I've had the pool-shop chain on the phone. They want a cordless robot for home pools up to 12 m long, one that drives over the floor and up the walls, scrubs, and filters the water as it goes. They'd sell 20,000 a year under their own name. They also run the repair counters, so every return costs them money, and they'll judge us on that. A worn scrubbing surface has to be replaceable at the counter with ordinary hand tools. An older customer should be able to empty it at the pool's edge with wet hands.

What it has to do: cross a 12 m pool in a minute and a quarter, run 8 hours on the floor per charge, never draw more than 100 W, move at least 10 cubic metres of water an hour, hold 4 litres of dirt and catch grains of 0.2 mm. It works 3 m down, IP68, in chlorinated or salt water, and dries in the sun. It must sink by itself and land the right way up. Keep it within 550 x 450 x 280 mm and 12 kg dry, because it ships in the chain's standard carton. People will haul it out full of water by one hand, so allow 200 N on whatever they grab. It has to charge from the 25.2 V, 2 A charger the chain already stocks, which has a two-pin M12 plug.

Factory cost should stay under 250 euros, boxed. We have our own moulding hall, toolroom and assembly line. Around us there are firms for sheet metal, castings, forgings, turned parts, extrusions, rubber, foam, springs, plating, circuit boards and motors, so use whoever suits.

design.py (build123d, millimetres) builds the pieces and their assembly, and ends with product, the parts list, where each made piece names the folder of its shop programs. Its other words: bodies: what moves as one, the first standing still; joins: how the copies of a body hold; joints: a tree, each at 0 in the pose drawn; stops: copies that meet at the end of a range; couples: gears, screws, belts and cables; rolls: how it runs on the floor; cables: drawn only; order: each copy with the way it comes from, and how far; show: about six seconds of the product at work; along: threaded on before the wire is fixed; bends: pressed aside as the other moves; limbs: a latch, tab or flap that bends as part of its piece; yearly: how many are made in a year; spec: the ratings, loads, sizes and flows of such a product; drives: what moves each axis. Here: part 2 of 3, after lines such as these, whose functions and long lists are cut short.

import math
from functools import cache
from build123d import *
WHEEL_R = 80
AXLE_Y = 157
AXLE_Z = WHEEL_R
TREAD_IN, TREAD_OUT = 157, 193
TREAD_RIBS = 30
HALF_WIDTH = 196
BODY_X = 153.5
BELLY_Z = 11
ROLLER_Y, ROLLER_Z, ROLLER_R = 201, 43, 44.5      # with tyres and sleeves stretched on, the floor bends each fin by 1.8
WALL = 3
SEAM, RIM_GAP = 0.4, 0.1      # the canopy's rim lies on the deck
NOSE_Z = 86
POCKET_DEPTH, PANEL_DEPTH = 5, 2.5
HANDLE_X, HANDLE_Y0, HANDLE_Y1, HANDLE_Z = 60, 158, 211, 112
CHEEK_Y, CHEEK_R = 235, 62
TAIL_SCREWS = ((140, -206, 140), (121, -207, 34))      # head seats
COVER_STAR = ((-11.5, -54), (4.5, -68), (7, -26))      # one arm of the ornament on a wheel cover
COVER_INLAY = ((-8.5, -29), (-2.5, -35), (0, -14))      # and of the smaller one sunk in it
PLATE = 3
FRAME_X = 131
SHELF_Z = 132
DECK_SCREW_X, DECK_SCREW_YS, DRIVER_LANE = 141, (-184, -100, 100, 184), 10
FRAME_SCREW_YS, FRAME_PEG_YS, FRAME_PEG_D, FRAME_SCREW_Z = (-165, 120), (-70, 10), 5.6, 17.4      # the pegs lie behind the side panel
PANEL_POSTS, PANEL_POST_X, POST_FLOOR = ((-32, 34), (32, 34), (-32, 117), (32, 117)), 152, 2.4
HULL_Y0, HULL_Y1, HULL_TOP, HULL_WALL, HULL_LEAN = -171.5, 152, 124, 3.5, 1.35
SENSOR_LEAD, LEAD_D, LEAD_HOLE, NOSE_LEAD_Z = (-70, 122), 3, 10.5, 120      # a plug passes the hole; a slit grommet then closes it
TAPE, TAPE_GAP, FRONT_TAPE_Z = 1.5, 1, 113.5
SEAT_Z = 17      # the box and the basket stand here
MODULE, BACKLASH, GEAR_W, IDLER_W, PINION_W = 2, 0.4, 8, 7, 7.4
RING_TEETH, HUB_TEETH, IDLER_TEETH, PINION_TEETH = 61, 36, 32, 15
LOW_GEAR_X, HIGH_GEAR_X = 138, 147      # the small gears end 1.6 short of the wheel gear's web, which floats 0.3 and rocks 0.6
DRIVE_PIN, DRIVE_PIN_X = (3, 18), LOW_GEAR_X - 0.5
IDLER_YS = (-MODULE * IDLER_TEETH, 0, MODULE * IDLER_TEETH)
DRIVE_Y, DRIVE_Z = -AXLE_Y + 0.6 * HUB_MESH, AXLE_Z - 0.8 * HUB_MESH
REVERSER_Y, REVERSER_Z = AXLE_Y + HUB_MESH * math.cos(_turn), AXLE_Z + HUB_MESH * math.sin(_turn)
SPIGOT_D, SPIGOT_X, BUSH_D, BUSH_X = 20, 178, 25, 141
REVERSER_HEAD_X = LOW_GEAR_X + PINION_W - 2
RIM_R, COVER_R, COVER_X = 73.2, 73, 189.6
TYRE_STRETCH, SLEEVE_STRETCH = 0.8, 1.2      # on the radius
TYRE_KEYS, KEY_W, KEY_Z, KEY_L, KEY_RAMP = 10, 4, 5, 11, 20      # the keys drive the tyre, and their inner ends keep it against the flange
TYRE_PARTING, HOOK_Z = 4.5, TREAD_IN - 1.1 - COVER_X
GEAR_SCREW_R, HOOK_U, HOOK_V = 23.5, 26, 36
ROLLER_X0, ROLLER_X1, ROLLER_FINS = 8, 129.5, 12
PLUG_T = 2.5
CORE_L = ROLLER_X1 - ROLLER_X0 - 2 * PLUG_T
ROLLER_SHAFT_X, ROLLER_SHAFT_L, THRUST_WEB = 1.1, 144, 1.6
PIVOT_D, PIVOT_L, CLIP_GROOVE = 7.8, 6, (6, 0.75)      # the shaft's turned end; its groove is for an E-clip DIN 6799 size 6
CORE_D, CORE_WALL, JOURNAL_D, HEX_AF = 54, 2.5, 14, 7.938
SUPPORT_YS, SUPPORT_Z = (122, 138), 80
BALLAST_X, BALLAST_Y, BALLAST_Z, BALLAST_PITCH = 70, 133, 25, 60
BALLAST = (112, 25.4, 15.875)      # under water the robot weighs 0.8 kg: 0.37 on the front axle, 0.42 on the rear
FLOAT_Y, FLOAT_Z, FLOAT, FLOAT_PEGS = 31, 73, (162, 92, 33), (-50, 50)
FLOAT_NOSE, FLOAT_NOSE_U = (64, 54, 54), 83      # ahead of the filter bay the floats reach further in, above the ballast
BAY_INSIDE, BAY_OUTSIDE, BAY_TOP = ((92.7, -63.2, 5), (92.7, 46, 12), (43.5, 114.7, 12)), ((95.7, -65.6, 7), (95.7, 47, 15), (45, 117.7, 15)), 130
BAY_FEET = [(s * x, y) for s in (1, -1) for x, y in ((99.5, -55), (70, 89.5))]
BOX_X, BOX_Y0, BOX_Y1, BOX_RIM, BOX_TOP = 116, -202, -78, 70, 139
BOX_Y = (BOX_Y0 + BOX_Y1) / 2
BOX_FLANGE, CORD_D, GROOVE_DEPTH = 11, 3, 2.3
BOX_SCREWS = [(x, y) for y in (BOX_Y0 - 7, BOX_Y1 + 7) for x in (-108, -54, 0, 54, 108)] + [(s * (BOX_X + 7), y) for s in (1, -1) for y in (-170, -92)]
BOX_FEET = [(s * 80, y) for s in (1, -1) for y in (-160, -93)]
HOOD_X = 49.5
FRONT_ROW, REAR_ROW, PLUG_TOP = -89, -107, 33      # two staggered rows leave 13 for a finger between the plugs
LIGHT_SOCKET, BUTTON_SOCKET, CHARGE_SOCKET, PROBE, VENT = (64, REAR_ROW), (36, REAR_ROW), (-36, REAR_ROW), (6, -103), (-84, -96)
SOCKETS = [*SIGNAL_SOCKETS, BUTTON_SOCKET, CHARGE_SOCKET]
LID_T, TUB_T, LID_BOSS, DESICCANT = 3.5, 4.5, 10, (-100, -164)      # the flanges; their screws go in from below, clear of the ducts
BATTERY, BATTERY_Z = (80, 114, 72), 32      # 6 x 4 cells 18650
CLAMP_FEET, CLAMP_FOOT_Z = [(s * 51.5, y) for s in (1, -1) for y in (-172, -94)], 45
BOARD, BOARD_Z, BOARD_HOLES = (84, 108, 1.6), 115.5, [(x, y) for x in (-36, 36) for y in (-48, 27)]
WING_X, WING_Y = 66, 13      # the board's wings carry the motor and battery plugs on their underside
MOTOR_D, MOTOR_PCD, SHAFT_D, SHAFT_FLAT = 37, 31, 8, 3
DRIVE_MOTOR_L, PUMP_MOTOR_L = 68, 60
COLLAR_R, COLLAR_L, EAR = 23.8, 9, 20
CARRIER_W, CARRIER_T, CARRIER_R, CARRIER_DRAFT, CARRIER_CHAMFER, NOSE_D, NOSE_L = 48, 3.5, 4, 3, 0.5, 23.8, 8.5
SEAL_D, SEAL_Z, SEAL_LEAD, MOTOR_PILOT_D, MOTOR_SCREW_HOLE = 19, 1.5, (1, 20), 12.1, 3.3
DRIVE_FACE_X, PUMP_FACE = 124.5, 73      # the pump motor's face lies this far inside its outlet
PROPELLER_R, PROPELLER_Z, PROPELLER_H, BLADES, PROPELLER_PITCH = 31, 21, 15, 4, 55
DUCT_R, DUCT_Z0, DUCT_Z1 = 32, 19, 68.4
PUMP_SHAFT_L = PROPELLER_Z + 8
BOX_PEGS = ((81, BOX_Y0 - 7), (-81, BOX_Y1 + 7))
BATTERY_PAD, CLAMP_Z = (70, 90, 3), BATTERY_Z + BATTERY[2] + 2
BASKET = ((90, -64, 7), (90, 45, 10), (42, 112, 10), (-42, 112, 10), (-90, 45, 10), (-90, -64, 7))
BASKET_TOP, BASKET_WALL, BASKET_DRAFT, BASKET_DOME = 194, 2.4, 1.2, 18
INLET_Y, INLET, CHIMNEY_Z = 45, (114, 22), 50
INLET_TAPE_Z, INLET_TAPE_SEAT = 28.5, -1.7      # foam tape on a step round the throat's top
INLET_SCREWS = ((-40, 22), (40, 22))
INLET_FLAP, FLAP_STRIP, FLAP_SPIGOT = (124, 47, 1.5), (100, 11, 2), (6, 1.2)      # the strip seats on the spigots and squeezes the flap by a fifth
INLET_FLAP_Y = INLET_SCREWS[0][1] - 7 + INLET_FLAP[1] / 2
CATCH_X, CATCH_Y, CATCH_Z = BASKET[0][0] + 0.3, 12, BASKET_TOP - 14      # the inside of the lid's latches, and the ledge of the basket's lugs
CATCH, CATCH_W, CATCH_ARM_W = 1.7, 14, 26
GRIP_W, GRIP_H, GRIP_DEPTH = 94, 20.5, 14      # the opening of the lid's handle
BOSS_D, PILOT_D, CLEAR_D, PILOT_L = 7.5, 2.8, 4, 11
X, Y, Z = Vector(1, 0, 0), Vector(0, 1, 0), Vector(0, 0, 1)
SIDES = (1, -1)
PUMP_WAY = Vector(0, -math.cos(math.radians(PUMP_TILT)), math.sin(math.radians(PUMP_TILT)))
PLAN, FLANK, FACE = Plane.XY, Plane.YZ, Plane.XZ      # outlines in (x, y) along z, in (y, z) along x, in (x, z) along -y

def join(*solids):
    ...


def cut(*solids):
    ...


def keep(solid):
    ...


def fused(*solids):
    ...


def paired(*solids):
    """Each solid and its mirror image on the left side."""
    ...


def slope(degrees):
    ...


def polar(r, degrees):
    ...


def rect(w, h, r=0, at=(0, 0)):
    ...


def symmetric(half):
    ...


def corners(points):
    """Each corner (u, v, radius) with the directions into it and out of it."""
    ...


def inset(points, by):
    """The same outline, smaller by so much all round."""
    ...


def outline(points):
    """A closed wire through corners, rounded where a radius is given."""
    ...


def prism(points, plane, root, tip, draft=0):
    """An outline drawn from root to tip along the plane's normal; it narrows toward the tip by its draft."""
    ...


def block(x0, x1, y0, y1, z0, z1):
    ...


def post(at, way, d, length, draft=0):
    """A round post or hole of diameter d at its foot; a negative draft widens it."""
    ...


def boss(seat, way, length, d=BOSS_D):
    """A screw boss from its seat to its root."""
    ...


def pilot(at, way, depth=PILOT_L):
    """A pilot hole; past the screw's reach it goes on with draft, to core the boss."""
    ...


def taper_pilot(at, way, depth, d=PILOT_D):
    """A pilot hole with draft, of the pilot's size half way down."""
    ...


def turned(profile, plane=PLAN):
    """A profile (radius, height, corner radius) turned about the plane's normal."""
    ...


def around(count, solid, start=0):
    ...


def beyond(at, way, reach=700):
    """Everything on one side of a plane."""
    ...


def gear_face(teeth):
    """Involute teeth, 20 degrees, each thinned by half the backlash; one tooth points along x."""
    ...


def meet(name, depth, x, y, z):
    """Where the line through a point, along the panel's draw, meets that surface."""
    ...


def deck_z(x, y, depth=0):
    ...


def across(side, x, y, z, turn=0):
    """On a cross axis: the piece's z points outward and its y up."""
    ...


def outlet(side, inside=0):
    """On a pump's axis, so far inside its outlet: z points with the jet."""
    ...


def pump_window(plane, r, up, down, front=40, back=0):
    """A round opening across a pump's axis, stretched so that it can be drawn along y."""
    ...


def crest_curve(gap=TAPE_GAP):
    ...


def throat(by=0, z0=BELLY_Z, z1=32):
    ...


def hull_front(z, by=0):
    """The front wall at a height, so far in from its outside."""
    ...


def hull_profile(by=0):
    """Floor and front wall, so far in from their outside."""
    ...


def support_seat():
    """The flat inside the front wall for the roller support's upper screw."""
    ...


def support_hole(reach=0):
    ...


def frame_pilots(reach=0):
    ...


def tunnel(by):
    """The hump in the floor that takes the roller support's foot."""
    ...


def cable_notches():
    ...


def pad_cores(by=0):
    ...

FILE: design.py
def make_hull():
    floor, feet = BELLY_Z + HULL_WALL, BOX_FEET + BAY_FEET
    weights = [(s * BALLAST_X + t * BALLAST_PITCH / 2, BALLAST_Y) for s in SIDES for t in SIDES]
    with BuildPart() as hull:
        join(prism([*hull_profile(), *hull_profile(HULL_WALL)[::-1]], FLANK, -FRAME_X, FRAME_X))
        # Edges and pads that take the side frames
        edges = [prism([(FRAME_X, floor), (FRAME_X, 25), (FRAME_X - 2, 25), (FRAME_X - 2.3, floor)], FACE, -y0, -y1) & prism(rect(400, y1 - y0, 0, (0, (y0 + y1) / 2)), PLAN, floor, 26, 1) for y0, y1 in ((HULL_Y0, -154), (-99, 144))]
        pads = [prism([(y - 3.7, floor - 1), (y + 3.7, floor - 1), (y + 3.5, FRAME_SCREW_Z + 3.5, 3.3), (y - 3.5, FRAME_SCREW_Z + 3.5, 3.3)], FLANK, FRAME_X - 13, FRAME_X) & prism(rect(26, 20, 0, (FRAME_X, y)), PLAN, floor, 25, 1)
                for y in FRAME_SCREW_YS + FRAME_PEG_YS]
        join(*paired(*edges, *pads, *(post((FRAME_X, y, FRAME_SCREW_Z), X, FRAME_PEG_D, PLATE - 0.2, 3) for y in FRAME_PEG_YS)))
        # Two gussets tie the front wall to the hump, beside the roller support's upper screw
        gusset = [(SUPPORT_YS[0] + 2, SEAT_Z + 1), (hull_front(SEAT_Z, 2), SEAT_Z + 1), (hull_front(SUPPORT_Z, 2), SUPPORT_Z + 20)]
        join(*paired(prism(gusset, FLANK, 5, 15) & prism(rect(2.8, 80, 0, (9.8, HULL_Y1 - 10)), PLAN, SEAT_Z, SUPPORT_Z + 21, 0.52)),
             block(-5, 5, support_seat(), support_seat() + 1, SUPPORT_Z - 4.5, SUPPORT_Z + 4.5))
        # Floor ribs, inlet throat, seats and bosses
        join(*paired(*(block(x - 1, x + 1, HULL_Y0 + 2, 108, floor, SEAT_Z) for x in (30, 80))), *(block(-117, 117, y - 1, y + 1, floor, SEAT_Z) for y in (-55, -5, 95)))
        join(throat(-2.2, z1=INLET_TAPE_Z), throat(INLET_TAPE_SEAT, INLET_TAPE_Z - 1), tunnel(PLATE), *(post((x, y, floor), Z, 14.5, SEAT_Z - floor, 2) for x, y in feet))
        join(*(boss((x, y, BALLAST_Z), -Z, BALLAST_Z - floor) for x, y in weights), *(boss((0, y, SEAT_Z + 13), -Z, 11) for y in SUPPORT_YS))
        cut(throat(0, BELLY_Z - 1, 33), prism(rect(17, 50, 0, (0, 138)), PLAN, BELLY_Z - 1, SEAT_Z, 1), *paired(*frame_pilots()),
            *(fused(post((x, y, BELLY_Z), Z, 9, PLATE, 2), post((x, y, BELLY_Z), Z, CLEAR_D, 9)) for x, y in feet),
            *(taper_pilot((x, y, BALLAST_Z), -Z, BALLAST_Z - floor) for x, y in weights), *(post((0, y, SEAT_Z), Z, PILOT_D, PILOT_L) for y in SUPPORT_YS),
            *cable_notches(), *pad_cores(), support_hole())
    return hull.part


def frame_top(gap=TAPE_GAP):
    return [(y, min(deck_z(x, y, WALL) for x in (FRAME_X, FRAME_X + PLATE)) - gap) for y in (229, 226, 221, 214, 205, 195, *range(180, -201, -10))]


def frame_rear(gap=TAPE_GAP):
    wall = [Vector(max(meet("tail", WALL, x, 0, z).Y for x in (FRAME_X, FRAME_X + PLATE)), z) for z in (130, 126, *range(123, 104, -2), *range(100, 30, -6), 30, 26, 23, 20, 17.5)]
    return [tuple(p + Z.cross(wall[min(k + 1, len(wall) - 1)] - wall[max(k - 1, 0)]).normalized() * gap)[:2] for k, p in enumerate(wall)]


def frame_outline():
    """The side frame fills the body's section. The pumps suck on the whole inside of the body, so foam tape closes each seam between frames, hull, deck and tail."""
    top, seat = frame_top(), TAIL_SCREWS[0][1] + 2.6
    return [(HULL_Y0, BELLY_Z), (CHEEK_Y, BELLY_Z, CHEEK_R), (CHEEK_Y, NOSE_Z - SEAM), (230, NOSE_Z - SEAM), *top, (seat, top[-1][1] - 2), (seat, 132.5), *frame_rear(), (HULL_Y0, 15.6)]


def tape(edge, face):
    """Foam tape, stuck to deck or tail and drawn at its free thickness; the side frame squeezes it by a third."""
    with BuildPart() as strip:
        join(prism([*edge, *face[::-1]], FLANK, 0, PLATE))
    return strip.part


def make_deck_tape():
    return tape(*([p for p in frame_top(gap) if p[0] <= HANDLE_Y0 + 2] for gap in (TAPE_GAP, TAPE_GAP - TAPE)))


def make_tail_tape():
    return tape(frame_rear(), frame_rear(TAPE_GAP - TAPE))


def make_crest_tape():
    """Stuck on the tail's upper edge; the deck squeezes it by a third."""
    lower, upper = crest_curve(), crest_curve(TAPE_GAP - TAPE)
    band = Face(Wire([lower, upper, *(Edge.make_line(lower @ end, upper @ end) for end in (0, 1))]))
    with BuildPart() as strip:
        join(Solid.extrude(FACE.offset(180) * band, -Y * 50))
        keep(prism(rect(2 * (FRAME_X + PLATE), 150), outlet(0), POCKET_DEPTH - 1.6, POCKET_DEPTH - 4.2))
    return strip.part


def make_hull_tape():
    """Stuck on the hull's rear edge, against the tail, and on its front wall, against the deck's rib."""
    with BuildPart() as strip:
        Box(2 * FRAME_X, TAPE, PLATE, align=(Align.CENTER, Align.MIN, Align.MIN))
    return strip.part


def make_inlet_tape():
    """Stuck round the hull's throat; the basket's chimney squeezes it by a third."""
    with BuildPart() as strip:
        join(throat(INLET_TAPE_SEAT - TAPE, INLET_TAPE_Z, INLET_TAPE_Z + PLATE))
        cut(throat(INLET_TAPE_SEAT, INLET_TAPE_Z - 1, INLET_TAPE_Z + PLATE + 1))
    return strip.part


def make_grommet():
    """From the middle of a wall of 3 mm."""
    half = [(LEAD_D / 2, 2.7), (6, 2.7), (6.2, 1.5), (LEAD_HOLE / 2, 1.5)]
    with BuildPart() as grommet:
        join(turned([*half, *((r, -z) for r, z in half[::-1])]))
    return grommet.part


def axle_ribs(plane):
    """Eight ribs brace a spigot and seat its bush; they dip under the wheel gear's small ring."""
    high, low = BUSH_X - FRAME_X - PLATE, LOW_GEAR_X - FRAME_X - PLATE - 1.2
    rib = prism([(9, 0), (48, 0), (41, low), (28.5, low), (23, high), (9, high)], FACE, -2, 2) & prism(rect(200, 2.4), PLAN, 0, high, 0.7)
    return [plane * r for r in around(8, rib)]


def tail_pilots(reach=0):
    return [post((x, y + 2.6 - reach, z), Y, PILOT_D, PILOT_L + reach) for x, y, z in TAIL_SCREWS]


def shelf_holes(reach=0):
    return [post((DECK_SCREW_X, y, SHELF_Z - PLATE - 0.5), Z, CLEAR_D, PLATE + 1 + reach) for y in DECK_SCREW_YS]


def tail_boss_cores(by=0):
    """Each tail boss is cored from the far side of the plate."""
    return [prism(rect(8 + 2 * by, 3.2 + 2 * by, 0, (y + 9.1, z)), FLANK, root, x + math.copysign(3.4 - by, root - x), 1) for (x, y, z), root in zip(TAIL_SCREWS, (FRAME_X, FRAME_X + PLATE))]


def make_side_frame_right():
    out, wall = FRAME_X + PLATE, 2.7
    on = lambda y, z, x=out: Plane((x, y, z), x_dir=Y, z_dir=X)
    long = SPIGOT_X - out
    band = [(HULL_Y0, BELLY_Z), (CHEEK_Y, BELLY_Z, CHEEK_R), (CHEEK_Y, NOSE_Z - SEAM), (CHEEK_Y - wall, NOSE_Z - SEAM), (CHEEK_Y - wall, BELLY_Z + wall, CHEEK_R - wall), (HULL_Y0, BELLY_Z + wall)]
    axles, pegs = (AXLE_Y, -AXLE_Y), [(FLOAT_Y + u, FLOAT_Z) for u in FLOAT_PEGS]
    with BuildPart() as frame:
        join(prism(frame_outline(), FLANK, FRAME_X, out))
        # Gear case: the band round its bottom and front, with drain gaps, and the shelf that carries the deck
        join(*prism(band, FLANK, out, BODY_X, 0.7).cut(*(prism(rect(DRIVER_LANE, 12, 0, (y, BELLY_Z)), FLANK, out + 1.5, BODY_X + 1, -1) for y in DECK_SCREW_YS[1:])).solids())
        join(prism(rect(2 * DECK_SCREW_YS[-1] + 12, PLATE, 0, (0, SHELF_Z - PLATE / 2)), FLANK, out, HIGH_GEAR_X - 1.5, 0.5),
             *(prism(rect(BOSS_D, PLATE, 0, (y, SHELF_Z - PLATE / 2)), FLANK, out, HIGH_GEAR_X - 1.5) for y in DECK_SCREW_YS))      # square seats for boss and screw head
        # Axle spigots with lugs for their bushes, gear posts, panel posts, tail bosses, float pegs
        pinion = post((out, DRIVE_Y, DRIVE_Z), X, NOSE_D + 4, 8, -1)
        for y in axles:
            driver = post((DECK_SCREW_X, math.copysign(DECK_SCREW_YS[-1], y), 0), Z, DRIVER_LANE, SHELF_Z)      # the way to a deck screw, for a driver with a holding sleeve
            join(post((out, y, AXLE_Z), X, SPIGOT_D, long, 0.5), *(rib.cut(driver, pinion) for rib in axle_ribs(on(y, AXLE_Z))), prism(rect(2.2, 29, 0, (y, AXLE_Z)), FLANK, BUSH_X, BUSH_X + 1.7),
                 post((SPIGOT_X, y, AXLE_Z + 6.5), X, 2.6, 2.2))
        join(*(post((out, y, AXLE_Z), X, 12, HIGH_GEAR_X - 1 - out, 1) for y in IDLER_YS), post((out, REVERSER_Y, REVERSER_Z), X, 12, LOW_GEAR_X - 0.4 - out, 1),
             post((out, ROLLER_Y, ROLLER_Z), X, 24.5, PLATE), *(post((out, y, z), X, 13, PANEL_POST_X - out, 1) for y, z in PANEL_POSTS),
             *(post((FRAME_X, y, z), -X, 9, 18, 1) for y, z in pegs))
        for (x, y, z), root in zip(TAIL_SCREWS, (out, FRAME_X)):
            join(prism(rect(13, 7.6, 0, (y + 2.6 + 6.5, z)), FLANK, root, x + math.copysign(3.8, x - root), 0.5))
        for y in axles:
            cut(turned([(0, -4), (7.4, -4), (7, long - PLATE), (3.7, long - PLATE), (3.5, long - 13), (0, long - 13)], on(y, AXLE_Z)), post((SPIGOT_X, y, AXLE_Z), -X, PILOT_D, PILOT_L + 0.3))
        cut(*(post((out, y, AXLE_Z), X, 5.95, 14) for y in IDLER_YS), post((FRAME_X, REVERSER_Y, REVERSER_Z), X, 5.95, 9),
            fused(post((FRAME_X, ROLLER_Y, ROLLER_Z), X, 19, 9), prism(rect(3, 3, 0, (ROLLER_Y, ROLLER_Z + 9.6)), FLANK, FRAME_X, FRAME_X + 2.3)),
            post((FRAME_X, DRIVE_Y, DRIVE_Z), X, NOSE_D + 0.3, PLATE), post((FRAME_X, *SENSOR_LEAD), X, LEAD_HOLE, PLATE), *(post((FRAME_X, y, FRAME_SCREW_Z), X, CLEAR_D + 0.3, PLATE) for y in FRAME_SCREW_YS),
            *(post((FRAME_X, y, FRAME_SCREW_Z), X, FRAME_PEG_D + 0.3, PLATE) for y in FRAME_PEG_YS),
            *(fused(post((FRAME_X, y, z), X, 8.4, PANEL_POST_X - POST_FLOOR - FRAME_X, 1), post((FRAME_X, y, z), X, CLEAR_D, 25)) for y, z in PANEL_POSTS),
            *(post((out, y, z), -X, 4.6, 18.5, 0.7) for y, z in pegs), *tail_pilots(), *tail_boss_cores(), *shelf_holes())
    return frame.part


def make_side_frame_left():
    return make_side_frame_right().mirror(Plane.YZ)


def bay_slots(reach=3):
    """The grid in the bay's rear wall, through which the pumps draw."""
    return [prism(rect(9.5, 42, 2, (13 * k, z)), FACE, 61, 65 + reach) for k in range(-6, 7) for z in (48, 100)]


def bay_notch():
    return prism(rect(28, 20, 0, (0, BAY_INSIDE[2][1])), PLAN, SEAT_Z, SEAT_Z + 15, 3)


def make_filter_bay():
    with BuildPart() as bay:
        join(prism(symmetric(BAY_OUTSIDE), PLAN, BAY_TOP, SEAT_Z, -0.55), *(boss((x, y, SEAT_Z + 14), -Z, 14) for x, y in BAY_FEET))
        ribs = paired(*(prism(rect(6.6, 2, 0, (BAY_INSIDE[0][0], y)), PLAN, BAY_TOP, BAY_TOP - 50, 0.55) for y in (-40, 24)))
        cut(prism(symmetric(BAY_INSIDE), PLAN, BAY_TOP, SEAT_Z, -0.55).cut(*ribs), *bay_slots(), bay_notch(),
            *(post((x, y, SEAT_Z), Z, PILOT_D, PILOT_L) for x, y in BAY_FEET))
    return bay.part


def make_ballast():
    with BuildPart() as bar:
        Box(*BALLAST, align=(Align.CENTER, Align.CENTER, Align.MIN))
        with GridLocations(BALLAST_PITCH, 0, 2, 1):
            Hole(2.1)
    return bar.part


def make_float():
    with BuildPart() as foam:
        join(prism(rect(*FLOAT[:2], 8), PLAN, 0, -FLOAT[2], 1.5), prism(rect(*FLOAT_NOSE[:2], 8, (FLOAT_NOSE_U, 0)), PLAN, 0, -FLOAT_NOSE[2], 1.5))
        cut(*(post((u, 0, 0), -Z, 8.6, 19, 1) for u in FLOAT_PEGS))
    return foam.part


# ================================================================ wheels and gears
def key_notches():
    """The flange is open under each key, whose ledge then needs no side core."""
    return around(TYRE_KEYS, prism(rect(4, KEY_W + 0.4, 0, (RIM_R + 1.7, 0)), PLAN, KEY_Z, -2, -3))


def make_wheel():
    """From the tread's inner edge outward."""
    top, inner, outer = COVER_X - TREAD_IN, BUSH_X + 2.3 - TREAD_IN, SPIGOT_X - 0.3 - TREAD_IN
    bore = lambda z: (BUSH_D + 0.25) / 2 - (z - inner) * slope(0.5)
    seat = HIGH_GEAR_X + PLATE - TREAD_IN
    key = prism(rect(3.6, KEY_W, 0, (RIM_R - 0.5, 0)), PLAN, KEY_Z, KEY_Z + KEY_L, 0.5) - beyond((RIM_R - 0.5, 0, KEY_Z + KEY_L), (1, 0, slope(KEY_RAMP)))
    with BuildPart() as wheel:
        join(turned([(bore(inner) + 0.5, inner), (15.3, inner), (15.5, -1), (RIM_R + 1.5, -1), (RIM_R + 1.5, 0), (RIM_R, 0), (RIM_R - 0.3, top), (RIM_R - 2.7, top), (RIM_R - 3, 2, 1),
                     (15.5, 2, 1), (15.2, outer), (bore(outer), outer), (bore(inner + 0.5), inner + 0.5)]))
        join(*around(TYRE_KEYS, key), *around(6, prism(rect(57, 1.9, 0, (42.8, 0)), PLAN, 2, 16, 0.7), 30),
             *around(3, boss((GEAR_SCREW_R, 0, seat), Z, 2 - seat)), *around(3, post((GEAR_SCREW_R, 0, 2), Z, 6.5, 2, 1)))
        cut(*around(3, post((GEAR_SCREW_R, 0, seat), Z, PILOT_D, 12)), *around(6, post((59, 0, -1), Z, 12, PLATE)), *key_notches(),
            *(prism(rect(9, 4.4, 0, (s * HOOK_U, t * (HOOK_V - 2.1))), PLAN, -1, 2) for s in SIDES for t in SIDES))
    return wheel.part


def make_tyre():
    width, base, lip = TREAD_OUT - TREAD_IN, WHEEL_R - 3, COVER_X - TREAD_IN
    section = lambda z, r, foot, face: PLAN.offset(z) * outline([(base - 1.5, -foot), (r, -face), (r, face), (base - 1.5, foot)])
    rib = Solid.make_loft([section(1.2, base - 0.8, 3.6, 3.3), section(TYRE_PARTING, WHEEL_R, 5.2, 3.1), section(width - 1.6, WHEEL_R - 0.3, 4.9, 2.8), section(width - 0.2, base - 1, 3.9, 3.4)], ruled=True)
    with BuildPart() as tyre:
        join(turned([(RIM_R - TYRE_STRETCH, 0), (base - 0.4, 0), (base, TYRE_PARTING), (base - 0.3, width, 0.8), (COVER_R + 0.8, width), (COVER_R + 0.6, lip), (RIM_R - TYRE_STRETCH - 0.3, lip)]))
        join(*around(TREAD_RIBS, rib, 90))
        cut(*around(TYRE_KEYS, prism(rect(3.7, KEY_W + 0.1, 0, (RIM_R - 0.5, 0)), PLAN, KEY_Z - 0.3, KEY_Z + KEY_L, 0.5)))      # pockets for the keys, shut at both ends
    return tyre.part


def star(arm, size=1):
    """Three arms, each turned 120 degrees from the last."""
    return [tuple(Vector(u * size, v * size).rotate(Axis.Z, turn))[:2] for turn in (0, 120, 240) for u, v in arm]


def make_wheel_cover():
    high = HALF_WIDTH - COVER_X
    with BuildPart() as cover:
        join(turned([(0, 0), (COVER_R, 0), (COVER_R - 0.1, 2.5, 1.2), (0, 2.5)]), prism(star(COVER_STAR), PLAN, 2.5, high, 35))
        cut(prism(inset(star(COVER_STAR), 1.3), PLAN, 0, high - 2.7, 35), prism(inset(star(COVER_INLAY), 0.5), PLAN, high - 0.9, high + 0.5, -45))
        # Braced snap hooks, ramped so that the cover can be prised off, and centring lugs
        for s in SIDES:
            for t in SIDES:
                hook = [(HOOK_V, 0), (HOOK_V - 0.3, HOOK_Z + 0.25), (HOOK_V + 0.9, HOOK_Z - 0.45), (HOOK_V + 0.9, HOOK_Z - 0.9), (HOOK_V - 0.9, HOOK_Z - 3.5), (HOOK_V - 1.9, HOOK_Z - 3.5), (HOOK_V - 2.3, 0)]
                join(prism([(t * v, z) for v, z in hook], FLANK, s * HOOK_U - 6, s * HOOK_U + 6) & prism(rect(8.6, 200, 0, (s * HOOK_U, 0)), PLAN, 0, -40, 0.6))
                brace = [(HOOK_V - 1.5, 0), (HOOK_V - 6.5, 0), (HOOK_V - 1.5, HOOK_Z + 2)]
                join(prism([(t * v, z) for v, z in brace], FLANK, s * HOOK_U - 6, s * HOOK_U + 6) & prism(rect(1.6, 200, 0, (s * HOOK_U, 0)), PLAN, 0, -40, 0.6))
        join(*around(4, prism(rect(5, 1.6, 0, (RIM_R - 5.4, 0)), PLAN, 0, -4, 2), 45))
    return cover.part


def make_wheel_gear():
    """The large ring drives the idlers; the small one takes the pinion at the rear, and drives the roller at the front."""
    step, small, large = HIGH_GEAR_X - LOW_GEAR_X, MODULE * HUB_TEETH / 2 - 5.5, MODULE * RING_TEETH / 2 - 5.5
    with BuildPart() as gear:
        extrude(Pos(0, 0, step) * gear_face(HUB_TEETH), step, dir=-Z, taper=0.5)
        extrude(Pos(0, 0, step) * gear_face(RING_TEETH), GEAR_W, dir=Z)
        cut(post((0, 0, 0), Z, 2 * small, step, 1), post((0, 0, step + PLATE), Z, 2 * large, GEAR_W, -1), post((0, 0, 0), Z, 31.1, 20), *around(3, post((GEAR_SCREW_R, 0, 0), Z, CLEAR_D, 20)))
    return gear.part


def make_wheel_bush():
    long, bore = SPIGOT_X - BUSH_X - 0.1, SPIGOT_D / 2 + 0.08 - (BUSH_X - FRAME_X - PLATE) * slope(0.5)
    with BuildPart() as bush:
        join(turned([(bore + 0.4, 0), (16, 0), (16, 2), (BUSH_D / 2, 2), (BUSH_D / 2 - (long - 2.5) * slope(0.5), long - 0.5), (BUSH_D / 2 - 0.9, long), (bore - long * slope(0.5), long), (bore, 0.4)]))
        cut(prism(rect(2.5, 34), PLAN, 0, 2))
    return bush.part


def make_wheel_disc():
    with BuildPart() as disc:
        Cylinder(14.5, 2.6, align=(Align.CENTER, Align.CENTER, Align.MIN))
        Hole(CLEAR_D / 2)
        with Locations((0, 6.5), (0, -6.5)):
            Hole(1.45)
    return disc.part


def webbed_gear(teeth, width, bore, below=0, above=0):
    """Rim, web and hub of even thickness."""
    rim = MODULE * teeth / 2 - 5.2
    with BuildPart() as gear:
        extrude(gear_face(teeth), width, dir=Z)
        cut(turned([(6.3, 0), (rim, 0), (rim - 0.1, width / 2 - 1.4), (6.4, width / 2 - 1.4)]), turned([(6.3, width), (rim, width), (rim - 0.1, width / 2 + 1.4), (6.4, width / 2 + 1.4)]))
        for z, way, long in ((0, -Z, below), (width, Z, above)):
            if long:
                join(post((0, 0, z), way, 12, long, 1))
        cut(bore)
    return gear.part


def d_shaft(d, z0, z1):
    return post((0, 0, z0), Z, d, z1 - z0) - block(d / 2 - SHAFT_D / 2 + SHAFT_FLAT, 9, -9, 9, z0, z1)


def hexagon(af):
    return [polar(af / math.sqrt(3), 60 * k) for k in range(6)]


def make_idler():
    return webbed_gear(IDLER_TEETH, IDLER_W, post((0, 0, -2), Z, 6.25, 12), 0.7, GEAR_W - IDLER_W + 0.7)


def make_pinion():
    """Pressed on to the shaft until the shaft's cross pin, which carries the torque, lies in the slot of its hub."""
    (d, long), pin_z, hub = DRIVE_PIN, DRIVE_PIN_X - LOW_GEAR_X, 3.2
    with BuildPart() as gear:
        extrude(gear_face(PINION_TEETH), PINION_W, dir=Z)
        join(post((0, 0, 0), -Z, 13, hub, 1), prism(rect(long + 5.6, d + 5.6, 4), PLAN, 0, -hub, 1))
        cut(turned([(6.5, 3.6), (9.7, 3.6), (9.8, PINION_W), (6.4, PINION_W)]), turned([(0, -hub), (SHAFT_D / 2 + 0.4, -hub), (SHAFT_D / 2 - 0.03, 0.6 - hub), (SHAFT_D / 2 - 0.03, PINION_W), (0, PINION_W)]))
        cut(prism([(-d / 2 - 0.25, -hub), (d / 2 + 0.25, -hub), (d / 2 + 0.02, pin_z - 1), (d / 2 + 0.02, pin_z + d / 2, d / 2), (-d / 2 - 0.02, pin_z + d / 2, d / 2), (-d / 2 - 0.02, pin_z - 1)],
                  FLANK, -long / 2 - 0.3, long / 2 + 0.3))
    return gear.part


def make_reversing_gear():
    return webbed_gear(PINION_TEETH, PINION_W - 0.2, fused(post((0, 0, -2), Z, 6.25, 12), post((0, 0, REVERSER_HEAD_X - LOW_GEAR_X - 0.2), Z, 13, 5)))


def make_roller_gear():
    """Its long hub is the roller's outer journal."""
    hub = LOW_GEAR_X - ROLLER_X1 - 0.8
    with BuildPart() as gear:
        join(webbed_gear(PINION_TEETH, PINION_W, prism(hexagon(HEX_AF - 0.06), PLAN, -1, 9)))
        join(turned([(0, -hub), (JOURNAL_D / 2 - 0.55, -hub), (JOURNAL_D / 2 - 0.07, 0.5 - hub), (JOURNAL_D / 2, 0), (JOURNAL_D / 2 + 0.03, PINION_W / 2), (0, PINION_W / 2)]))
        cut(prism(hexagon(HEX_AF - 0.06), PLAN, 0, PINION_W), prism(hexagon(HEX_AF - 0.06), PLAN, 0, -hub, -0.6), post((0, 0, -hub), Z, HEX_AF + 2, 1.2, 45))
    return gear.part


# ================================================================ rollers
def make_roller_sleeve():
    """As moulded; two of its thin fins stand on the floor."""
    barrel = CORE_D / 2 + 2
    fin = prism([(barrel - 1, -1.05), (ROLLER_R, -0.5, 0.4), (ROLLER_R, 0.5, 0.4), (barrel - 1, 1.05)], PLAN, 0, CORE_L)
    with BuildPart() as sleeve:
        join(post((0, 0, 0), Z, 2 * barrel, CORE_L), *around(ROLLER_FINS, fin, 180 / ROLLER_FINS))
        cut(post((0, 0, 0), Z, CORE_D - 2 * SLEEVE_STRETCH, CORE_L))
    return sleeve.part


def make_roller_core():
    with BuildPart() as core:
        Cylinder(CORE_D / 2, CORE_L, align=(Align.CENTER, Align.CENTER, Align.MIN))
        Hole(CORE_D / 2 - CORE_WALL)
    return core.part


def make_roller_plug():
    r = CORE_D / 2 - CORE_WALL - 0.03
    with BuildPart() as plug:
        join(turned([(0, 0), (30, 0), (30, -PLUG_T), (r, -PLUG_T), (r - 0.1, -13.5), (r - 0.6, -14), (r - 2.1, -14), (r - 2.3, -PLUG_T), (7.2, -PLUG_T), (7, -14), (0, -14)]))
        cut(prism(hexagon(HEX_AF + 0.15), PLAN, 0, -14, -0.55), post((0, 0, -14), Z, 12, 3, 40))
        cut(*around(4, post((19, 0, -PLUG_T), Z, 5, PLUG_T), 45))      # the core floods and drains through these
    return plug.part


def roller_shaft_end():
    """The turned end, as radius and height: pivot, clip groove, and the lead-in of the hexagon's corners."""
    r, (groove_d, groove_w) = PIVOT_D / 2, CLIP_GROOVE
    return [(r - 0.5, 0), (r, 0.5), (r, PIVOT_L), (groove_d / 2, PIVOT_L), (groove_d / 2, PIVOT_L + groove_w), (r, PIVOT_L + groove_w), (r, PIVOT_L + 1.5), (r + 1, PIVOT_L + 3.5)]


def make_roller_shaft():
    """With the front wheel and the clip off, it pulls out with its gear, and the roller drops out for a new sleeve."""
    end = roller_shaft_end()
    with BuildPart() as shaft:
        join(prism(hexagon(HEX_AF), PLAN, 0, ROLLER_SHAFT_L))
        keep(turned([(0, 0), *end, (end[-1][0], ROLLER_SHAFT_L), (0, ROLLER_SHAFT_L)]))
    return shaft.part


def make_roller_bush():
    """Its flange is shut in between the side frame and the roller's end."""
    with BuildPart() as bush:
        join(turned([(JOURNAL_D / 2 + 0.15, 6), (JOURNAL_D / 2 + 0.21, -0.7), (JOURNAL_D / 2 + 0.7, -1.2), (12, -1.2), (12, 0), (9.39, 0), (9.33, 5.5), (8.8, 6)]))
        join(prism(rect(2.6, 2, 0, (0, 9.8)), PLAN, 0, 2))      # a key, so that it cannot turn with the roller
    return bush.part


def support_holes(reach=0):
    return [post((0, y, SEAT_Z - PLATE - reach), Z, CLEAR_D, PLATE + reach + 0.1) for y in SUPPORT_YS]


def support_pilot(reach=0):
    return post((0, hull_front(SUPPORT_Z) + PILOT_L, SUPPORT_Z), -Y, PILOT_D, PILOT_L + 1 + reach)


def make_roller_support():
    """Its foot is screwed under the hull, and the top of its web to the hull's front wall."""
    hub, top, wall = ROLLER_SHAFT_X + PIVOT_L - 0.5, SUPPORT_Z + 2, Vector(0, hull_front(SUPPORT_Z), SUPPORT_Z)
    arm = [(hull_front(SEAT_Z) + 0.4, SEAT_Z - 1), (ROLLER_Y - 8, SEAT_Z - 1), (ROLLER_Y - 8, ROLLER_Z + 28), (wall.Y + 12, top), (hull_front(top) + 0.4, top)]
    with BuildPart() as support:
        ring = [(0, hub), (6.9, hub), (7, 1.5), (28.3, 1.5), (28.4, 3.5), (30.9, 3.5), (31, 0)]
        join(turned([*ring, *((r, -z) for r, z in ring[-2::-1])], Plane((0, ROLLER_Y, ROLLER_Z), z_dir=X)), prism(arm, FLANK, -1.5, 1.5))
        join(*paired(prism(rect(58, PLATE, 0, (144, SEAT_Z - PLATE / 2)), FLANK, 0, 8, 0.5)))
        join(turned([(0, -1), (BOSS_D / 2, -1), (BOSS_D / 2, PILOT_L, 1), (0, PILOT_L + 3.5)], Plane(wall, z_dir=Y)) - beyond(wall, (0, -1, slope(HULL_LEAN))))
        cut(*paired(post((THRUST_WEB / 2, ROLLER_Y, ROLLER_Z), X, PIVOT_D + 0.2, 8, -0.6), post((hub - 0.6, ROLLER_Y, ROLLER_Z), X, PIVOT_D + 0.2, 1, -45)), *support_holes(1), support_pilot())
    return support.part


# ================================================================ sealed box, motors and pumps
EARS = [(s * EAR, t * EAR) for s in SIDES for t in SIDES]
MOTOR_SCREWS = [polar(MOTOR_PCD / 2, 90 + 120 * k) for k in range(3)]


def box_outline(by=0):
    return inset(rect(2 * BOX_X, BOX_Y1 - BOX_Y0, 10, (0, BOX_Y)), by)


def flange_outline():
    return rect(2 * (BOX_X + BOX_FLANGE), BOX_Y1 - BOX_Y0 + 2 * BOX_FLANGE, 12, (0, BOX_Y))


def tub_shape(by=0, top=BOX_RIM):
    """The tub, so far in from its outside; its lower rear edge is cut back to clear the tail."""
    back = Vector(0, -12, -22).normalized()
    return prism(box_outline(by - (top - BOX_RIM) * slope(1)), PLAN, top, SEAT_Z + by, 1) - beyond(Vector(0, -180, SEAT_Z) - back * by, back)


def hood_shape(by=0, base=BOX_RIM):
    """A middle hood over battery and board, and a cross hood whose sloping back carries the pumps."""
    grow = by + (base - BOX_RIM) * slope(1)
    middle = prism(inset(rect(2 * HOOD_X, BOX_Y1 - BOX_Y0 - 20, 7, (0, BOX_Y - 10)), grow), PLAN, base, BOX_TOP - by, 1)
    cross = prism(box_outline(grow), PLAN, base, BOX_TOP - by, 1) - beyond(outlet(1, PUMP_FACE + COLLAR_L + by).origin, PUMP_WAY)
    return fused(middle, cross)


def drive_face(side):
    return Plane(across(side, DRIVE_FACE_X, DRIVE_Y, DRIVE_Z))


def pump_face(side):
    return outlet(side, PUMP_FACE)


def collar(plane, length=COLLAR_L + 2):
    """The seat of a motor, with four lugs for its seal carrier."""
    reach = math.hypot(EAR, EAR)
    lug = fused(post((reach, 0, 0), -Z, 7, length, -1), prism(rect(5, 2.6, 0, (reach - 3.5, 0)), PLAN, 0, -length, -1))
    return plane * fused(post((0, 0, 0), -Z, 2 * COLLAR_R, length, -1), *around(4, lug, 45))


def collar_holes(plane, pilots=10.1):
    """Bore for the motor, groove for the O-ring 40 x 2, pilot holes."""
    shapes = [post((0, 0, 0), -Z, MOTOR_D + 0.6, COLLAR_L + 5, 0.6), turned([(19.9, 0), (19.9, -1.5), (22.6, -1.5), (22.6, 0)]), *(taper_pilot((u, v, 0), -Z, pilots) for u, v in EARS)]
    return [plane * s for s in shapes]

def make_box_tub():
    floor = SEAT_Z + PLATE
    with BuildPart() as tub:
        join(tub_shape(), prism(flange_outline(), PLAN, BOX_RIM, BOX_RIM - TUB_T, 1), *(collar(drive_face(s)) for s in SIDES))
        cut(tub_shape(PLATE, BOX_RIM + 1), prism(box_outline(-2.4), PLAN, BOX_RIM - GROOVE_DEPTH, BOX_RIM + 1) - prism(box_outline(1.4), PLAN, BOX_RIM - 3, BOX_RIM + 2))
        join(*(boss((x, y, SEAT_Z + 13), -Z, 11) for x, y in BOX_FEET), *(boss((x, y, CLAMP_FOOT_Z), -Z, CLAMP_FOOT_Z - floor + 1) for x, y in CLAMP_FEET),
             *(post((x, y, BOX_RIM), Z, 3, 3) for x, y in BOX_PEGS))
        # Ribs against the water's pressure; the battery lies on them
        ribs = [prism(rect(2 * BOX_X, 2.2, 0, (0, y)), PLAN, floor - 1, BATTERY_Z, 1) for y in (-176, -152, -104)] + [prism(rect(2.2, 130, 0, (x, BOX_Y)), PLAN, floor - 1, BATTERY_Z, 1) for x in (-36, -12, 12, 36)]
        ribs += paired(*(prism(rect(2.4, 14, 0, (x, y)), PLAN, floor - 1, BOX_RIM - 8, 0.6) for x in (64, 94) for y in (BOX_Y0 + 3, BOX_Y1 - 3)))
        ribs += [prism(rect(2.4, 12, 0, (x, BOX_Y + t * (BATTERY[1] / 2 + 5.9))), PLAN, floor - 1, BOX_RIM - 8, 0.55) for x in (-24, 24) for t in SIDES]
        join(*(rib & tub_shape(PLATE / 2) for rib in ribs))
        cut(*(h for s in SIDES for h in collar_holes(drive_face(s))), *(post((x, y, BOX_RIM), -Z, CLEAR_D + 0.2, TUB_T, -0.7) for x, y in BOX_SCREWS),
            *(taper_pilot((x, y, SEAT_Z), Z, 10.6) for x, y in BOX_FEET), *(pilot((x, y, CLAMP_FOOT_Z), -Z, CLAMP_FOOT_Z - floor - 1) for x, y in CLAMP_FEET))
    return tub.part


def pump_openings(reach=3):
    return [pump_window(outlet(s, PUMP_FACE + COLLAR_L), 20.4, 0, 1.7, reach, 5) for s in SIDES]


def make_pump_collar():
    """From the motor's face inward; its foot is welded to the lid's sloping back."""
    with BuildPart() as seat:
        join(collar(PLAN, COLLAR_L), post((0, 0, -COLLAR_L), -Z, 40.6, 2, 2))
        cut(*collar_holes(PLAN, 8))
    return seat.part


def make_box_lid():
    with BuildPart() as lid:
        join(prism(flange_outline(), PLAN, BOX_RIM, BOX_RIM + LID_T, 1), hood_shape(), *(boss((x, y, BOX_RIM + LID_BOSS), -Z, LID_BOSS - 1, 7) for x, y in BOX_SCREWS))
        cut(hood_shape(PLATE, BOX_RIM - 1))
        join(*(prism(rect(2 * HOOD_X - 5, 2, 0, (0, y)), PLAN, BOX_TOP - 1, BOX_TOP - 8, 1) for y in range(-184, -110, 17)))
        cut(*pump_openings(), *(taper_pilot((x, y, BOX_RIM), Z, LID_BOSS) for x, y in BOX_SCREWS), *(post((x, y, BOX_RIM), Z, 3.5, LID_T) for x, y in BOX_PEGS),
            *(post((x, y, BOX_TOP), -Z, 12.3, PLATE) for x, y in (PROBE, VENT)), *(post((x, y, BOX_TOP), -Z, 8.3, PLATE) for x, y in SOCKETS))
    return lid.part


def make_box_seal():
    """An endless 3 mm cord in the tub's groove."""
    path = outline(inset(rect(2 * BOX_X, BOX_Y1 - BOX_Y0, 10), -0.5))
    with BuildPart() as cord:
        join(Solid.sweep(Face(Wire.make_circle(CORD_D / 2, Plane(path @ 0, z_dir=path % 0))), path))
    return cord.part


def make_seal_carrier():
    """From the motor's face outward; the nose takes a shaft seal 8 x 19 x 7. It leads the motor's heat to the water."""
    nose, bore, (lead, angle) = NOSE_D / 2, SEAL_D / 2, SEAL_LEAD
    with BuildPart() as carrier:
        join(prism(rect(CARRIER_W, CARRIER_W, CARRIER_R), PLAN, 0, CARRIER_T, CARRIER_DRAFT),
             turned([(0, 0), (nose + 1, 0), (nose + 1, CARRIER_T), (nose, CARRIER_T, 0.4), (nose, NOSE_L - CARRIER_CHAMFER), (nose - CARRIER_CHAMFER, NOSE_L), (0, NOSE_L)]))
        cut(turned([(0, 0), (MOTOR_PILOT_D / 2, 0), (MOTOR_PILOT_D / 2, SEAL_Z), (bore, SEAL_Z, 0.2), (bore, NOSE_L - lead), (bore + lead * slope(angle), NOSE_L), (0, NOSE_L)]),
            *(post((u, v, 0), Z, CLEAR_D, CARRIER_T) for u, v in EARS), *(post((u, v, 0), Z, MOTOR_SCREW_HOLE, CARRIER_T) for u, v in MOTOR_SCREWS))
    return carrier.part


def make_shaft_seal():
    """Its open side faces the water, whose pressure closes the lip."""
    with BuildPart() as seal:
        join(turned([(9.55, 7), (9.55, 0), (3.95, 0), (3.95, 0.8), (4.8, 2), (3.9, 4.5), (5, 6), (6.2, 6), (6.2, 2), (8, 2), (8, 7)]))
    return seal.part


def motor_case(length, step):
    with BuildPart() as case:
        join(turned([(0, -length), (17.5, -length, 1.5), (17.5, -step), (MOTOR_D / 2, -step), (MOTOR_D / 2, -0.5), (MOTOR_D / 2 - 0.5, 0), (6, 0), (6, 1.4), (0, 1.4)]))
        cut(post((0, 0, -20), Z, SHAFT_D + 0.04, 22), *(post((u, v, 0), -Z, 3, 6) for u, v in MOTOR_SCREWS))
    return case.part


def motor_shaft(length):
    return turned([(0, -19.9), (SHAFT_D / 2, -19.9), (SHAFT_D / 2, length - 0.6), (SHAFT_D / 2 - 0.6, length), (0, length)])


def make_drive_motor():
    return motor_case(DRIVE_MOTOR_L, 32)


def make_drive_shaft():
    with BuildPart() as shaft:
        join(motor_shaft(LOW_GEAR_X + PINION_W - 0.4 - DRIVE_FACE_X))
        cut(post((-SHAFT_D, 0, DRIVE_PIN_X - DRIVE_FACE_X), X, DRIVE_PIN[0], 2 * SHAFT_D))
    return shaft.part


def make_pump_motor():
    return motor_case(PUMP_MOTOR_L, 14)


def make_pump_shaft():
    with BuildPart() as shaft:
        join(motor_shaft(PUMP_SHAFT_L))
        cut(block(SHAFT_FLAT, 9, -9, 9, PROPELLER_Z - 0.5, PUMP_SHAFT_L), post((0, 0, PUMP_SHAFT_L), -Z, 3, 8))
    return shaft.part


def blade(below=0, tip=PROPELLER_R + 1):
    """A blade from a steep root to a flat tip; with below, all that lies under its middle."""
    sections = []
    for r in (8, tip):
        half = 6 + (r - 8) * 0.39
        share = (r - 8) / (PROPELLER_R - 7)
        rise = PROPELLER_PITCH / math.pi * (6 / 8 * (1 - share) + 15.4 / (PROPELLER_R + 1) * share) - 0.7
        thick = 2.4 - 0.8 * share
        points = [(half + below * slope(4), -below), (half, thick / 2), (-half, rise + thick / 2), (-half - (rise + below) * slope(4), -below)] if below else [(half, 0), (half, thick), (-half, rise + thick), (-half, rise)]
        sections.append(FLANK.offset(r) * outline(points))
    return Solid.make_loft(sections, ruled=True)


def make_propeller():
    with BuildPart() as propeller:
        join(post((0, 0, 0), Z, 26, PROPELLER_H, 0.7))
        cut(*around(BLADES, blade(5) - post((0, 0, 0), Z, 25, PROPELLER_H, -0.7)))      # under the blades the hub's draft runs the other way
        join(*around(BLADES, blade()))
        keep(post((0, 0, -1), Z, 2 * PROPELLER_R, 20))
        cut(turned([(6.4, 2.4), (10.6, 2.4), (10.8, PROPELLER_H), (6.2, PROPELLER_H)]))
        join(*around(6, prism(rect(6.4, 1.4, 0, (8.6, 0)), PLAN, 2, PROPELLER_H - 1, 0.7), 30))
        cut(d_shaft(SHAFT_D + 0.06, 0, PUMP_SHAFT_L - PROPELLER_Z), post((0, 0, 0), Z, 3.3, PROPELLER_H), post((0, 0, 10.5), Z, 7, 5, -1))
    return propeller.part


def duct_legs():
    return around(4, prism(rect(24, 8, 0, (32, 0)), PLAN, CARRIER_T, DUCT_Z0, -3), 45)


def make_duct():
    """From the motor's face outward: a ring on four legs, between which the water comes in."""
    ring = turned([(DUCT_R - 0.2, CARRIER_T), (DUCT_R + 3.2, CARRIER_T), (DUCT_R + 2.3, DUCT_Z1), (DUCT_R + 0.7, DUCT_Z1)])
    foot = turned([(24, CARRIER_T), (DUCT_R + 1, CARRIER_T), (DUCT_R + 1, CARRIER_T + 2.5), (24, CARRIER_T + 2.5)])
    with BuildPart() as duct:
        join(ring, foot)
        cut(post((0, 0, 0), Z, 80, DUCT_Z0).cut(*duct_legs()), *(post((u, v, 0), Z, CLEAR_D, 7) for u, v in EARS))
    return duct.part


def make_battery():
    with BuildPart() as pack:
        Box(*BATTERY, align=(Align.CENTER, Align.CENTER, Align.MIN))
        fillet(pack.edges().filter_by(Axis.X), 9)
    return pack.part


def make_battery_pad():
    with BuildPart() as pad:
        with BuildSketch():
            RectangleRounded(*BATTERY_PAD[:2], 5)
        extrude(amount=BATTERY_PAD[2])
    return pad.part


def clamp_profile(by=0):
    """Top, leg and foot of the battery clamp, so far out from its inner face."""
    x = BATTERY[0] / 2 + 0.3 + by
    return symmetric([(57, CLAMP_FOOT_Z + by), (x + 3.3, CLAMP_FOOT_Z + by, 3.5 - by), (x, CLAMP_Z + by, 1 + by)])


def clamp_legs():
    return [prism(rect(130, 16, 0, (0, y)), PLAN, CLAMP_FOOT_Z, CLAMP_Z + 3, 0.7) for _, y in CLAMP_FEET[:2]]


def make_battery_clamp():
    bosses = [(x, BOX_Y + y) for x, y in BOARD_HOLES]
    with BuildPart() as clamp:
        join(*(prism([*clamp_profile(), *clamp_profile(2.5)[::-1]], FACE, 70, 210) & leg for leg in clamp_legs()), prism(rect(BATTERY[0] - 1.4, BOARD[1], 3, (0, BOX_Y)), PLAN, CLAMP_Z, CLAMP_Z + 2.5))
        join(*(boss((x, y, BOARD_Z), -Z, BOARD_Z - CLAMP_Z - 1, 6) for x, y in bosses))
        cut(*(taper_pilot((x, y, BOARD_Z), -Z, 8.6, 2.3) for x, y in bosses), *(post((x, y, CLAMP_FOOT_Z), Z, CLEAR_D, 3) for x, y in CLAMP_FEET))
    return clamp.part


def board_outline():
    return symmetric([(BOARD[0] / 2, -BOARD[1] / 2, 3), (BOARD[0] / 2, WING_Y, 2), (WING_X, WING_Y, 2), (WING_X, BOARD[1] / 2, 3)])


def make_main_board():
    with BuildPart() as board:
        with BuildSketch():
            add(Face(outline(board_outline())))
            with Locations(*BOARD_HOLES):
                Circle(1.6, mode=Mode.SUBTRACT)
        extrude(amount=BOARD[2])
    return board.part


# ================================================================ filter basket
def basket_shape(by, z0, z1):
    return prism(inset(BASKET, by + (BASKET_TOP - z1) * slope(BASKET_DRAFT)), PLAN, z1, z0, BASKET_DRAFT)


def basket_windows(reach=6):
    """The mesh windows, by the way that they are drawn."""
    walls = {}
    for (p, _, _, along), (q, *_) in zip(corners(BASKET), corners([*BASKET[1:], BASKET[0]])):
        plane, free = Plane((p + q) / 2, x_dir=along, z_dir=along.cross(Z)), (q - p).length - 22
        count = math.ceil(free / 58)
        wide = (free + 5) / count
        panes = [rect(wide - 5, 47, 3, ((k - (count - 1) / 2) * wide, z)) for k in range(count) for z in (50, 102, 154)]
        way = (math.copysign(1, along.Y), 0, 0) if abs(along.Y) > 0.5 else (0, -math.copysign(1, along.X), 0)
        walls.setdefault(way, []).extend(Solid.extrude(Pos(Vector(way) * -5) * Face(plane.offset(-3) * outline(pane)), Vector(way) * (5 + reach)) for pane in panes)
    return walls


def chimney(by=0, z0=SEAT_Z, z1=CHIMNEY_Z):
    return throat(-2.7 - by, z0, z1)


def make_basket():
    floor = SEAT_Z + BASKET_WALL
    lug = [(CATCH_X - 1.2, CATCH_Z), (CATCH_X + CATCH, CATCH_Z), (CATCH_X + CATCH, CATCH_Z + 1), (CATCH_X - 1.2, CATCH_Z + 6)]
    with BuildPart() as basket:
        join(basket_shape(0, SEAT_Z, BASKET_TOP), *paired(prism(lug, FACE, -CATCH_Y - CATCH_W / 2, -CATCH_Y + CATCH_W / 2)))
        cut(basket_shape(BASKET_WALL, floor, BASKET_TOP + 1), *(w for panes in basket_windows().values() for w in panes))
        join(chimney(BASKET_WALL), *(fused(boss((x, y, CHIMNEY_Z), -Z, CHIMNEY_Z - floor + 1, 8), post((x, y, CHIMNEY_Z), Z, *FLAP_SPIGOT)) for x, y in INLET_SCREWS))
        cut(prism(inset(rect(*INLET, 5, (0, INLET_Y)), -4.6), PLAN, SEAT_Z - 1, SEAT_Z + 1.5, 45))      # a lead-in for the foam tape
        cut(chimney(0, SEAT_Z - 1, CHIMNEY_Z + 1), *(pilot((x, y, CHIMNEY_Z + FLAP_SPIGOT[1]), -Z, CHIMNEY_Z - floor) for x, y in INLET_SCREWS))
    return basket.part


def make_filter_mesh():
    with BuildPart() as mesh:
        join(basket_shape(BASKET_WALL, SEAT_Z + 5, BASKET_TOP - 14))
        cut(basket_shape(BASKET_WALL + 0.25, SEAT_Z + 4, BASKET_TOP - 13))
    return mesh.part


def basket_dome(by=0, base=BASKET_TOP):
    """Its roof rises toward the vents at the front."""
    top = BASKET_TOP + BASKET_DOME - by
    return prism(inset([(x, y, 26) for x, y, _ in BASKET], 6 + 1.15 * by + (base - BASKET_TOP) * slope(30)), PLAN, base, top + 2, 30) - beyond((0, CATCH_Y, top), (0, -slope(0.8), 1))


def grip_outline(by=0):
    """The handle's opening, and so far round it."""
    top = BASKET_TOP + BASKET_DOME
    return symmetric([(GRIP_W / 2 + 15 + 1.2 * by, top - 2), (GRIP_W / 2 + 0.55 * by, top + GRIP_H + by, 8 + by)])


def grip_opening(reach=0):
    front = CATCH_Y + GRIP_DEPTH / 2 + 0.5
    return prism(grip_outline(), FACE, -front, GRIP_DEPTH + 1 + reach - front, -0.8)


def catch_windows(reach=0):
    return paired(block(CATCH_X - 0.2, CATCH_X + 3 + reach, CATCH_Y - CATCH_W / 2 - 0.5, CATCH_Y + CATCH_W / 2 + 0.5, CATCH_Z - 0.2, CATCH_Z + 8))


def make_basket_lid():
    """Two latches hook over the basket's lugs from outside: a finger under the lip frees them, and the pull of the handle draws them tighter."""
    top, rim, knee = BASKET_TOP + BASKET_DOME, BASKET_TOP + BASKET_WALL, CATCH_Z - 3.5
    arm = [(CATCH_X - 2, BASKET_TOP), (CATCH_X, BASKET_TOP), (CATCH_X + 0.2, knee), (CATCH_X + 4.2, knee - 5), (CATCH_X + 5.6, knee - 3.9), (CATCH_X + 2, knee + 0.6), (CATCH_X + 1.9, rim, 1.5), (CATCH_X - 2, rim)]
    across_grip = lambda by: prism(grip_outline(by), FACE, -CATCH_Y - GRIP_DEPTH, -CATCH_Y + GRIP_DEPTH)
    along_grip = lambda deep, draft: prism(rect(200, deep, 0, (0, CATCH_Y)), PLAN, top - 3, top + GRIP_H + 10, draft)
    with BuildPart() as handle:
        join(across_grip(8.5) & along_grip(GRIP_DEPTH, 0.6))
        cut(along_grip(GRIP_DEPTH - 5.4, -0.6) - across_grip(2.6), grip_opening())
    with BuildPart() as lid:
        join(prism(BASKET, PLAN, BASKET_TOP, rim, 1), basket_dome(), handle.part)
        cut(basket_dome(BASKET_WALL, BASKET_TOP - 1), *paired(post((20, 85, top + 2), -Z, 2, 4)))      # two vents let the air out as the robot sinks
        join(*paired(prism(arm, FACE, -CATCH_Y - CATCH_ARM_W, -CATCH_Y + CATCH_ARM_W) & prism(rect(200, CATCH_ARM_W, 0, (0, CATCH_Y)), PLAN, rim, knee - 6, 1)))
        cut(*catch_windows())
        join(prism(rect(60, 1.6, 0, (0, BASKET[0][1] + 3.4)), PLAN, BASKET_TOP, BASKET_TOP - 3), prism(rect(50, 1.6, 0, (0, BASKET[2][1] - 3.4)), PLAN, BASKET_TOP, BASKET_TOP - 3))
    return lid.part


def cut_sheet(size, hole_y, hole=CLEAR_D):
    with BuildPart() as sheet:
        with BuildSketch():
            RectangleRounded(*size[:2], 4)
            with Locations(*((x, hole_y) for x, _ in INLET_SCREWS)):
                Circle(hole / 2, mode=Mode.SUBTRACT)
        extrude(amount=size[2])
    return sheet.part


def make_inlet_flap():
    return cut_sheet(INLET_FLAP, INLET_SCREWS[0][1] - INLET_FLAP_Y, FLAP_SPIGOT[0] + 0.2)


def make_flap_strip():
    return cut_sheet(FLAP_STRIP, 0)


# ================================================================ standard parts
def pan_screw(d, length, head, high, point):
    with BuildPart() as screw:
        join(turned([(0, -length), (0.1 * d if point > 1 else 0.38 * d, -length), (d / 2, point - length), (d / 2, 0), (head / 2, 0), (head / 2, 0.55 * high), (0.34 * head, high), (0, high)]))
        cut(fused(*around(2, prism(rect(0.5 * head, 0.14 * head), PLAN, 0.4 * high, high))))
    return screw.part


def make_tapping_screw(d=3.5, length=13):
    return pan_screw(d, length, 1.89 * d, 0.83 * d, 0.8 * d)


def make_machine_screw():
    return pan_screw(3, 8, 5.6, 2.4, 0.36)


def make_dowel(d, length):
    with BuildPart() as dowel:
        Cylinder(d / 2, length, align=(Align.CENTER, Align.CENTER, Align.MIN))
        chamfer(dowel.edges().filter_by(GeomType.CIRCLE), d / 10)
    return dowel.part


def make_headed_pin():
    with BuildPart() as pin:
        join(turned([(0, -12), (2.4, -12), (3, -11), (3, 0), (5, 0), (5, 1.5), (4.5, 2), (0, 2)]))
    return pin.part


def make_e_clip():
    with BuildPart() as clip:
        with BuildSketch():
            Circle(6)
            Circle(CLIP_GROOVE[0] / 2, mode=Mode.SUBTRACT)
            Rectangle(7, 5.26, align=(Align.MIN, Align.CENTER), mode=Mode.SUBTRACT)
        extrude(amount=0.7)
    return clip.part


def make_o_ring():
    with BuildPart() as ring:
        Torus(21, 1)
    return ring.part


def make_gland():
    with BuildPart() as gland:
        join(turned([(0, -8), (6, -8), (6, 5.5), (8.4, 5.5), (8.4, 16), (7.9, 17.2), (6, 22), (0, 22)]), prism(hexagon(15), PLAN, 0, 3.5))
        cut(post((0, 0, -8), Z, 4.5, 30))
    return gland.part


def make_lock_nut():
    with BuildPart() as nut:
        join(prism(hexagon(18), PLAN, 0, 6))
        Hole(6)
    return nut.part


def make_box_socket():
    """M8 round connector, IEC 61076-2-104."""
    with BuildPart() as socket:
        join(turned([(0, -9), (4, -9), (4, 0), (5, 0), (5, 9), (4, 9), (4, 2), (0, 2)]), prism(hexagon(11), PLAN, 0, 2))
    return socket.part


def make_box_socket_nut():
    with BuildPart() as nut:
        join(prism(hexagon(11), PLAN, 0, 4))
        Hole(4)
    return nut.part


def make_lead_plug():
    with BuildPart() as plug:
        join(turned([(0, 2), (4, 2), (4, 9.5), (4.85, 9.5), (4.85, 17), (4.5, 17), (4.5, 27), (2.5, PLUG_TOP), (0, PLUG_TOP)]))
    return plug.part


def make_vent():
    with BuildPart() as vent:
        join(turned([(0, -9), (6, -9), (6, 3), (7, 3), (7, 7, 2), (0, 7)]), prism(hexagon(16), PLAN, 0, 3))
    return vent.part


def make_desiccant():
    with BuildPart() as canister:
        join(turned([(0, 0), (9, 0), (9, 40, 1), (0, 40)]))
    return canister.part


def make_water_probe():
    with BuildPart() as probe:
        join(post((0, 0, -9), Z, 12, 9), prism(hexagon(16), PLAN, 0, 4), *(post((u, 0, 4), Z, 2.5, 6) for u in (-4, 4)))
    return probe.part


# ================================================================ where the copies stand
def meshed(a, teeth_a, turn_a, b, teeth_b):
    """The turn at which the gear at b lies in the teeth of the gear at a."""
    way = math.degrees(math.atan2(b[1] - a[1], b[0] - a[0]))
    return way + 180 - 180 / teeth_b + (way - turn_a) * teeth_a / teeth_b


def gear_turns(side):
    """The turn of each gear of one side, seen from outside."""
    at = lambda y, z=AXLE_Z: (side * y, z)
    near = lambda turn, teeth: (turn + 180 / teeth) % (360 / teeth) - 180 / teeth
    turns = {-AXLE_Y: 90 / RING_TEETH}
    train = [(-AXLE_Y, RING_TEETH), *((y, IDLER_TEETH) for y in IDLER_YS), (AXLE_Y, RING_TEETH)]
    for (a, teeth_a), (b, teeth_b) in zip(train, train[1:]):
        turns[b] = near(meshed(at(a), teeth_a, turns[a], at(b), teeth_b), teeth_b)
    turns["pinion"] = meshed(at(-AXLE_Y), HUB_TEETH, turns[-AXLE_Y], at(DRIVE_Y, DRIVE_Z), PINION_TEETH)
    turns["reverser"] = meshed(at(AXLE_Y), HUB_TEETH, turns[AXLE_Y], at(REVERSER_Y, REVERSER_Z), PINION_TEETH)
    turns["roller"] = meshed(at(REVERSER_Y, REVERSER_Z), PINION_TEETH, turns["reverser"], at(ROLLER_Y, ROLLER_Z), PINION_TEETH)
    return turns


TURNS = {s: gear_turns(s) for s in SIDES}
WHEELS = [(s, y) for s in SIDES for y in (-AXLE_Y, AXLE_Y)]
MOTOR_FACES = [Location(face(s)) for face in (drive_face, pump_face) for s in SIDES]
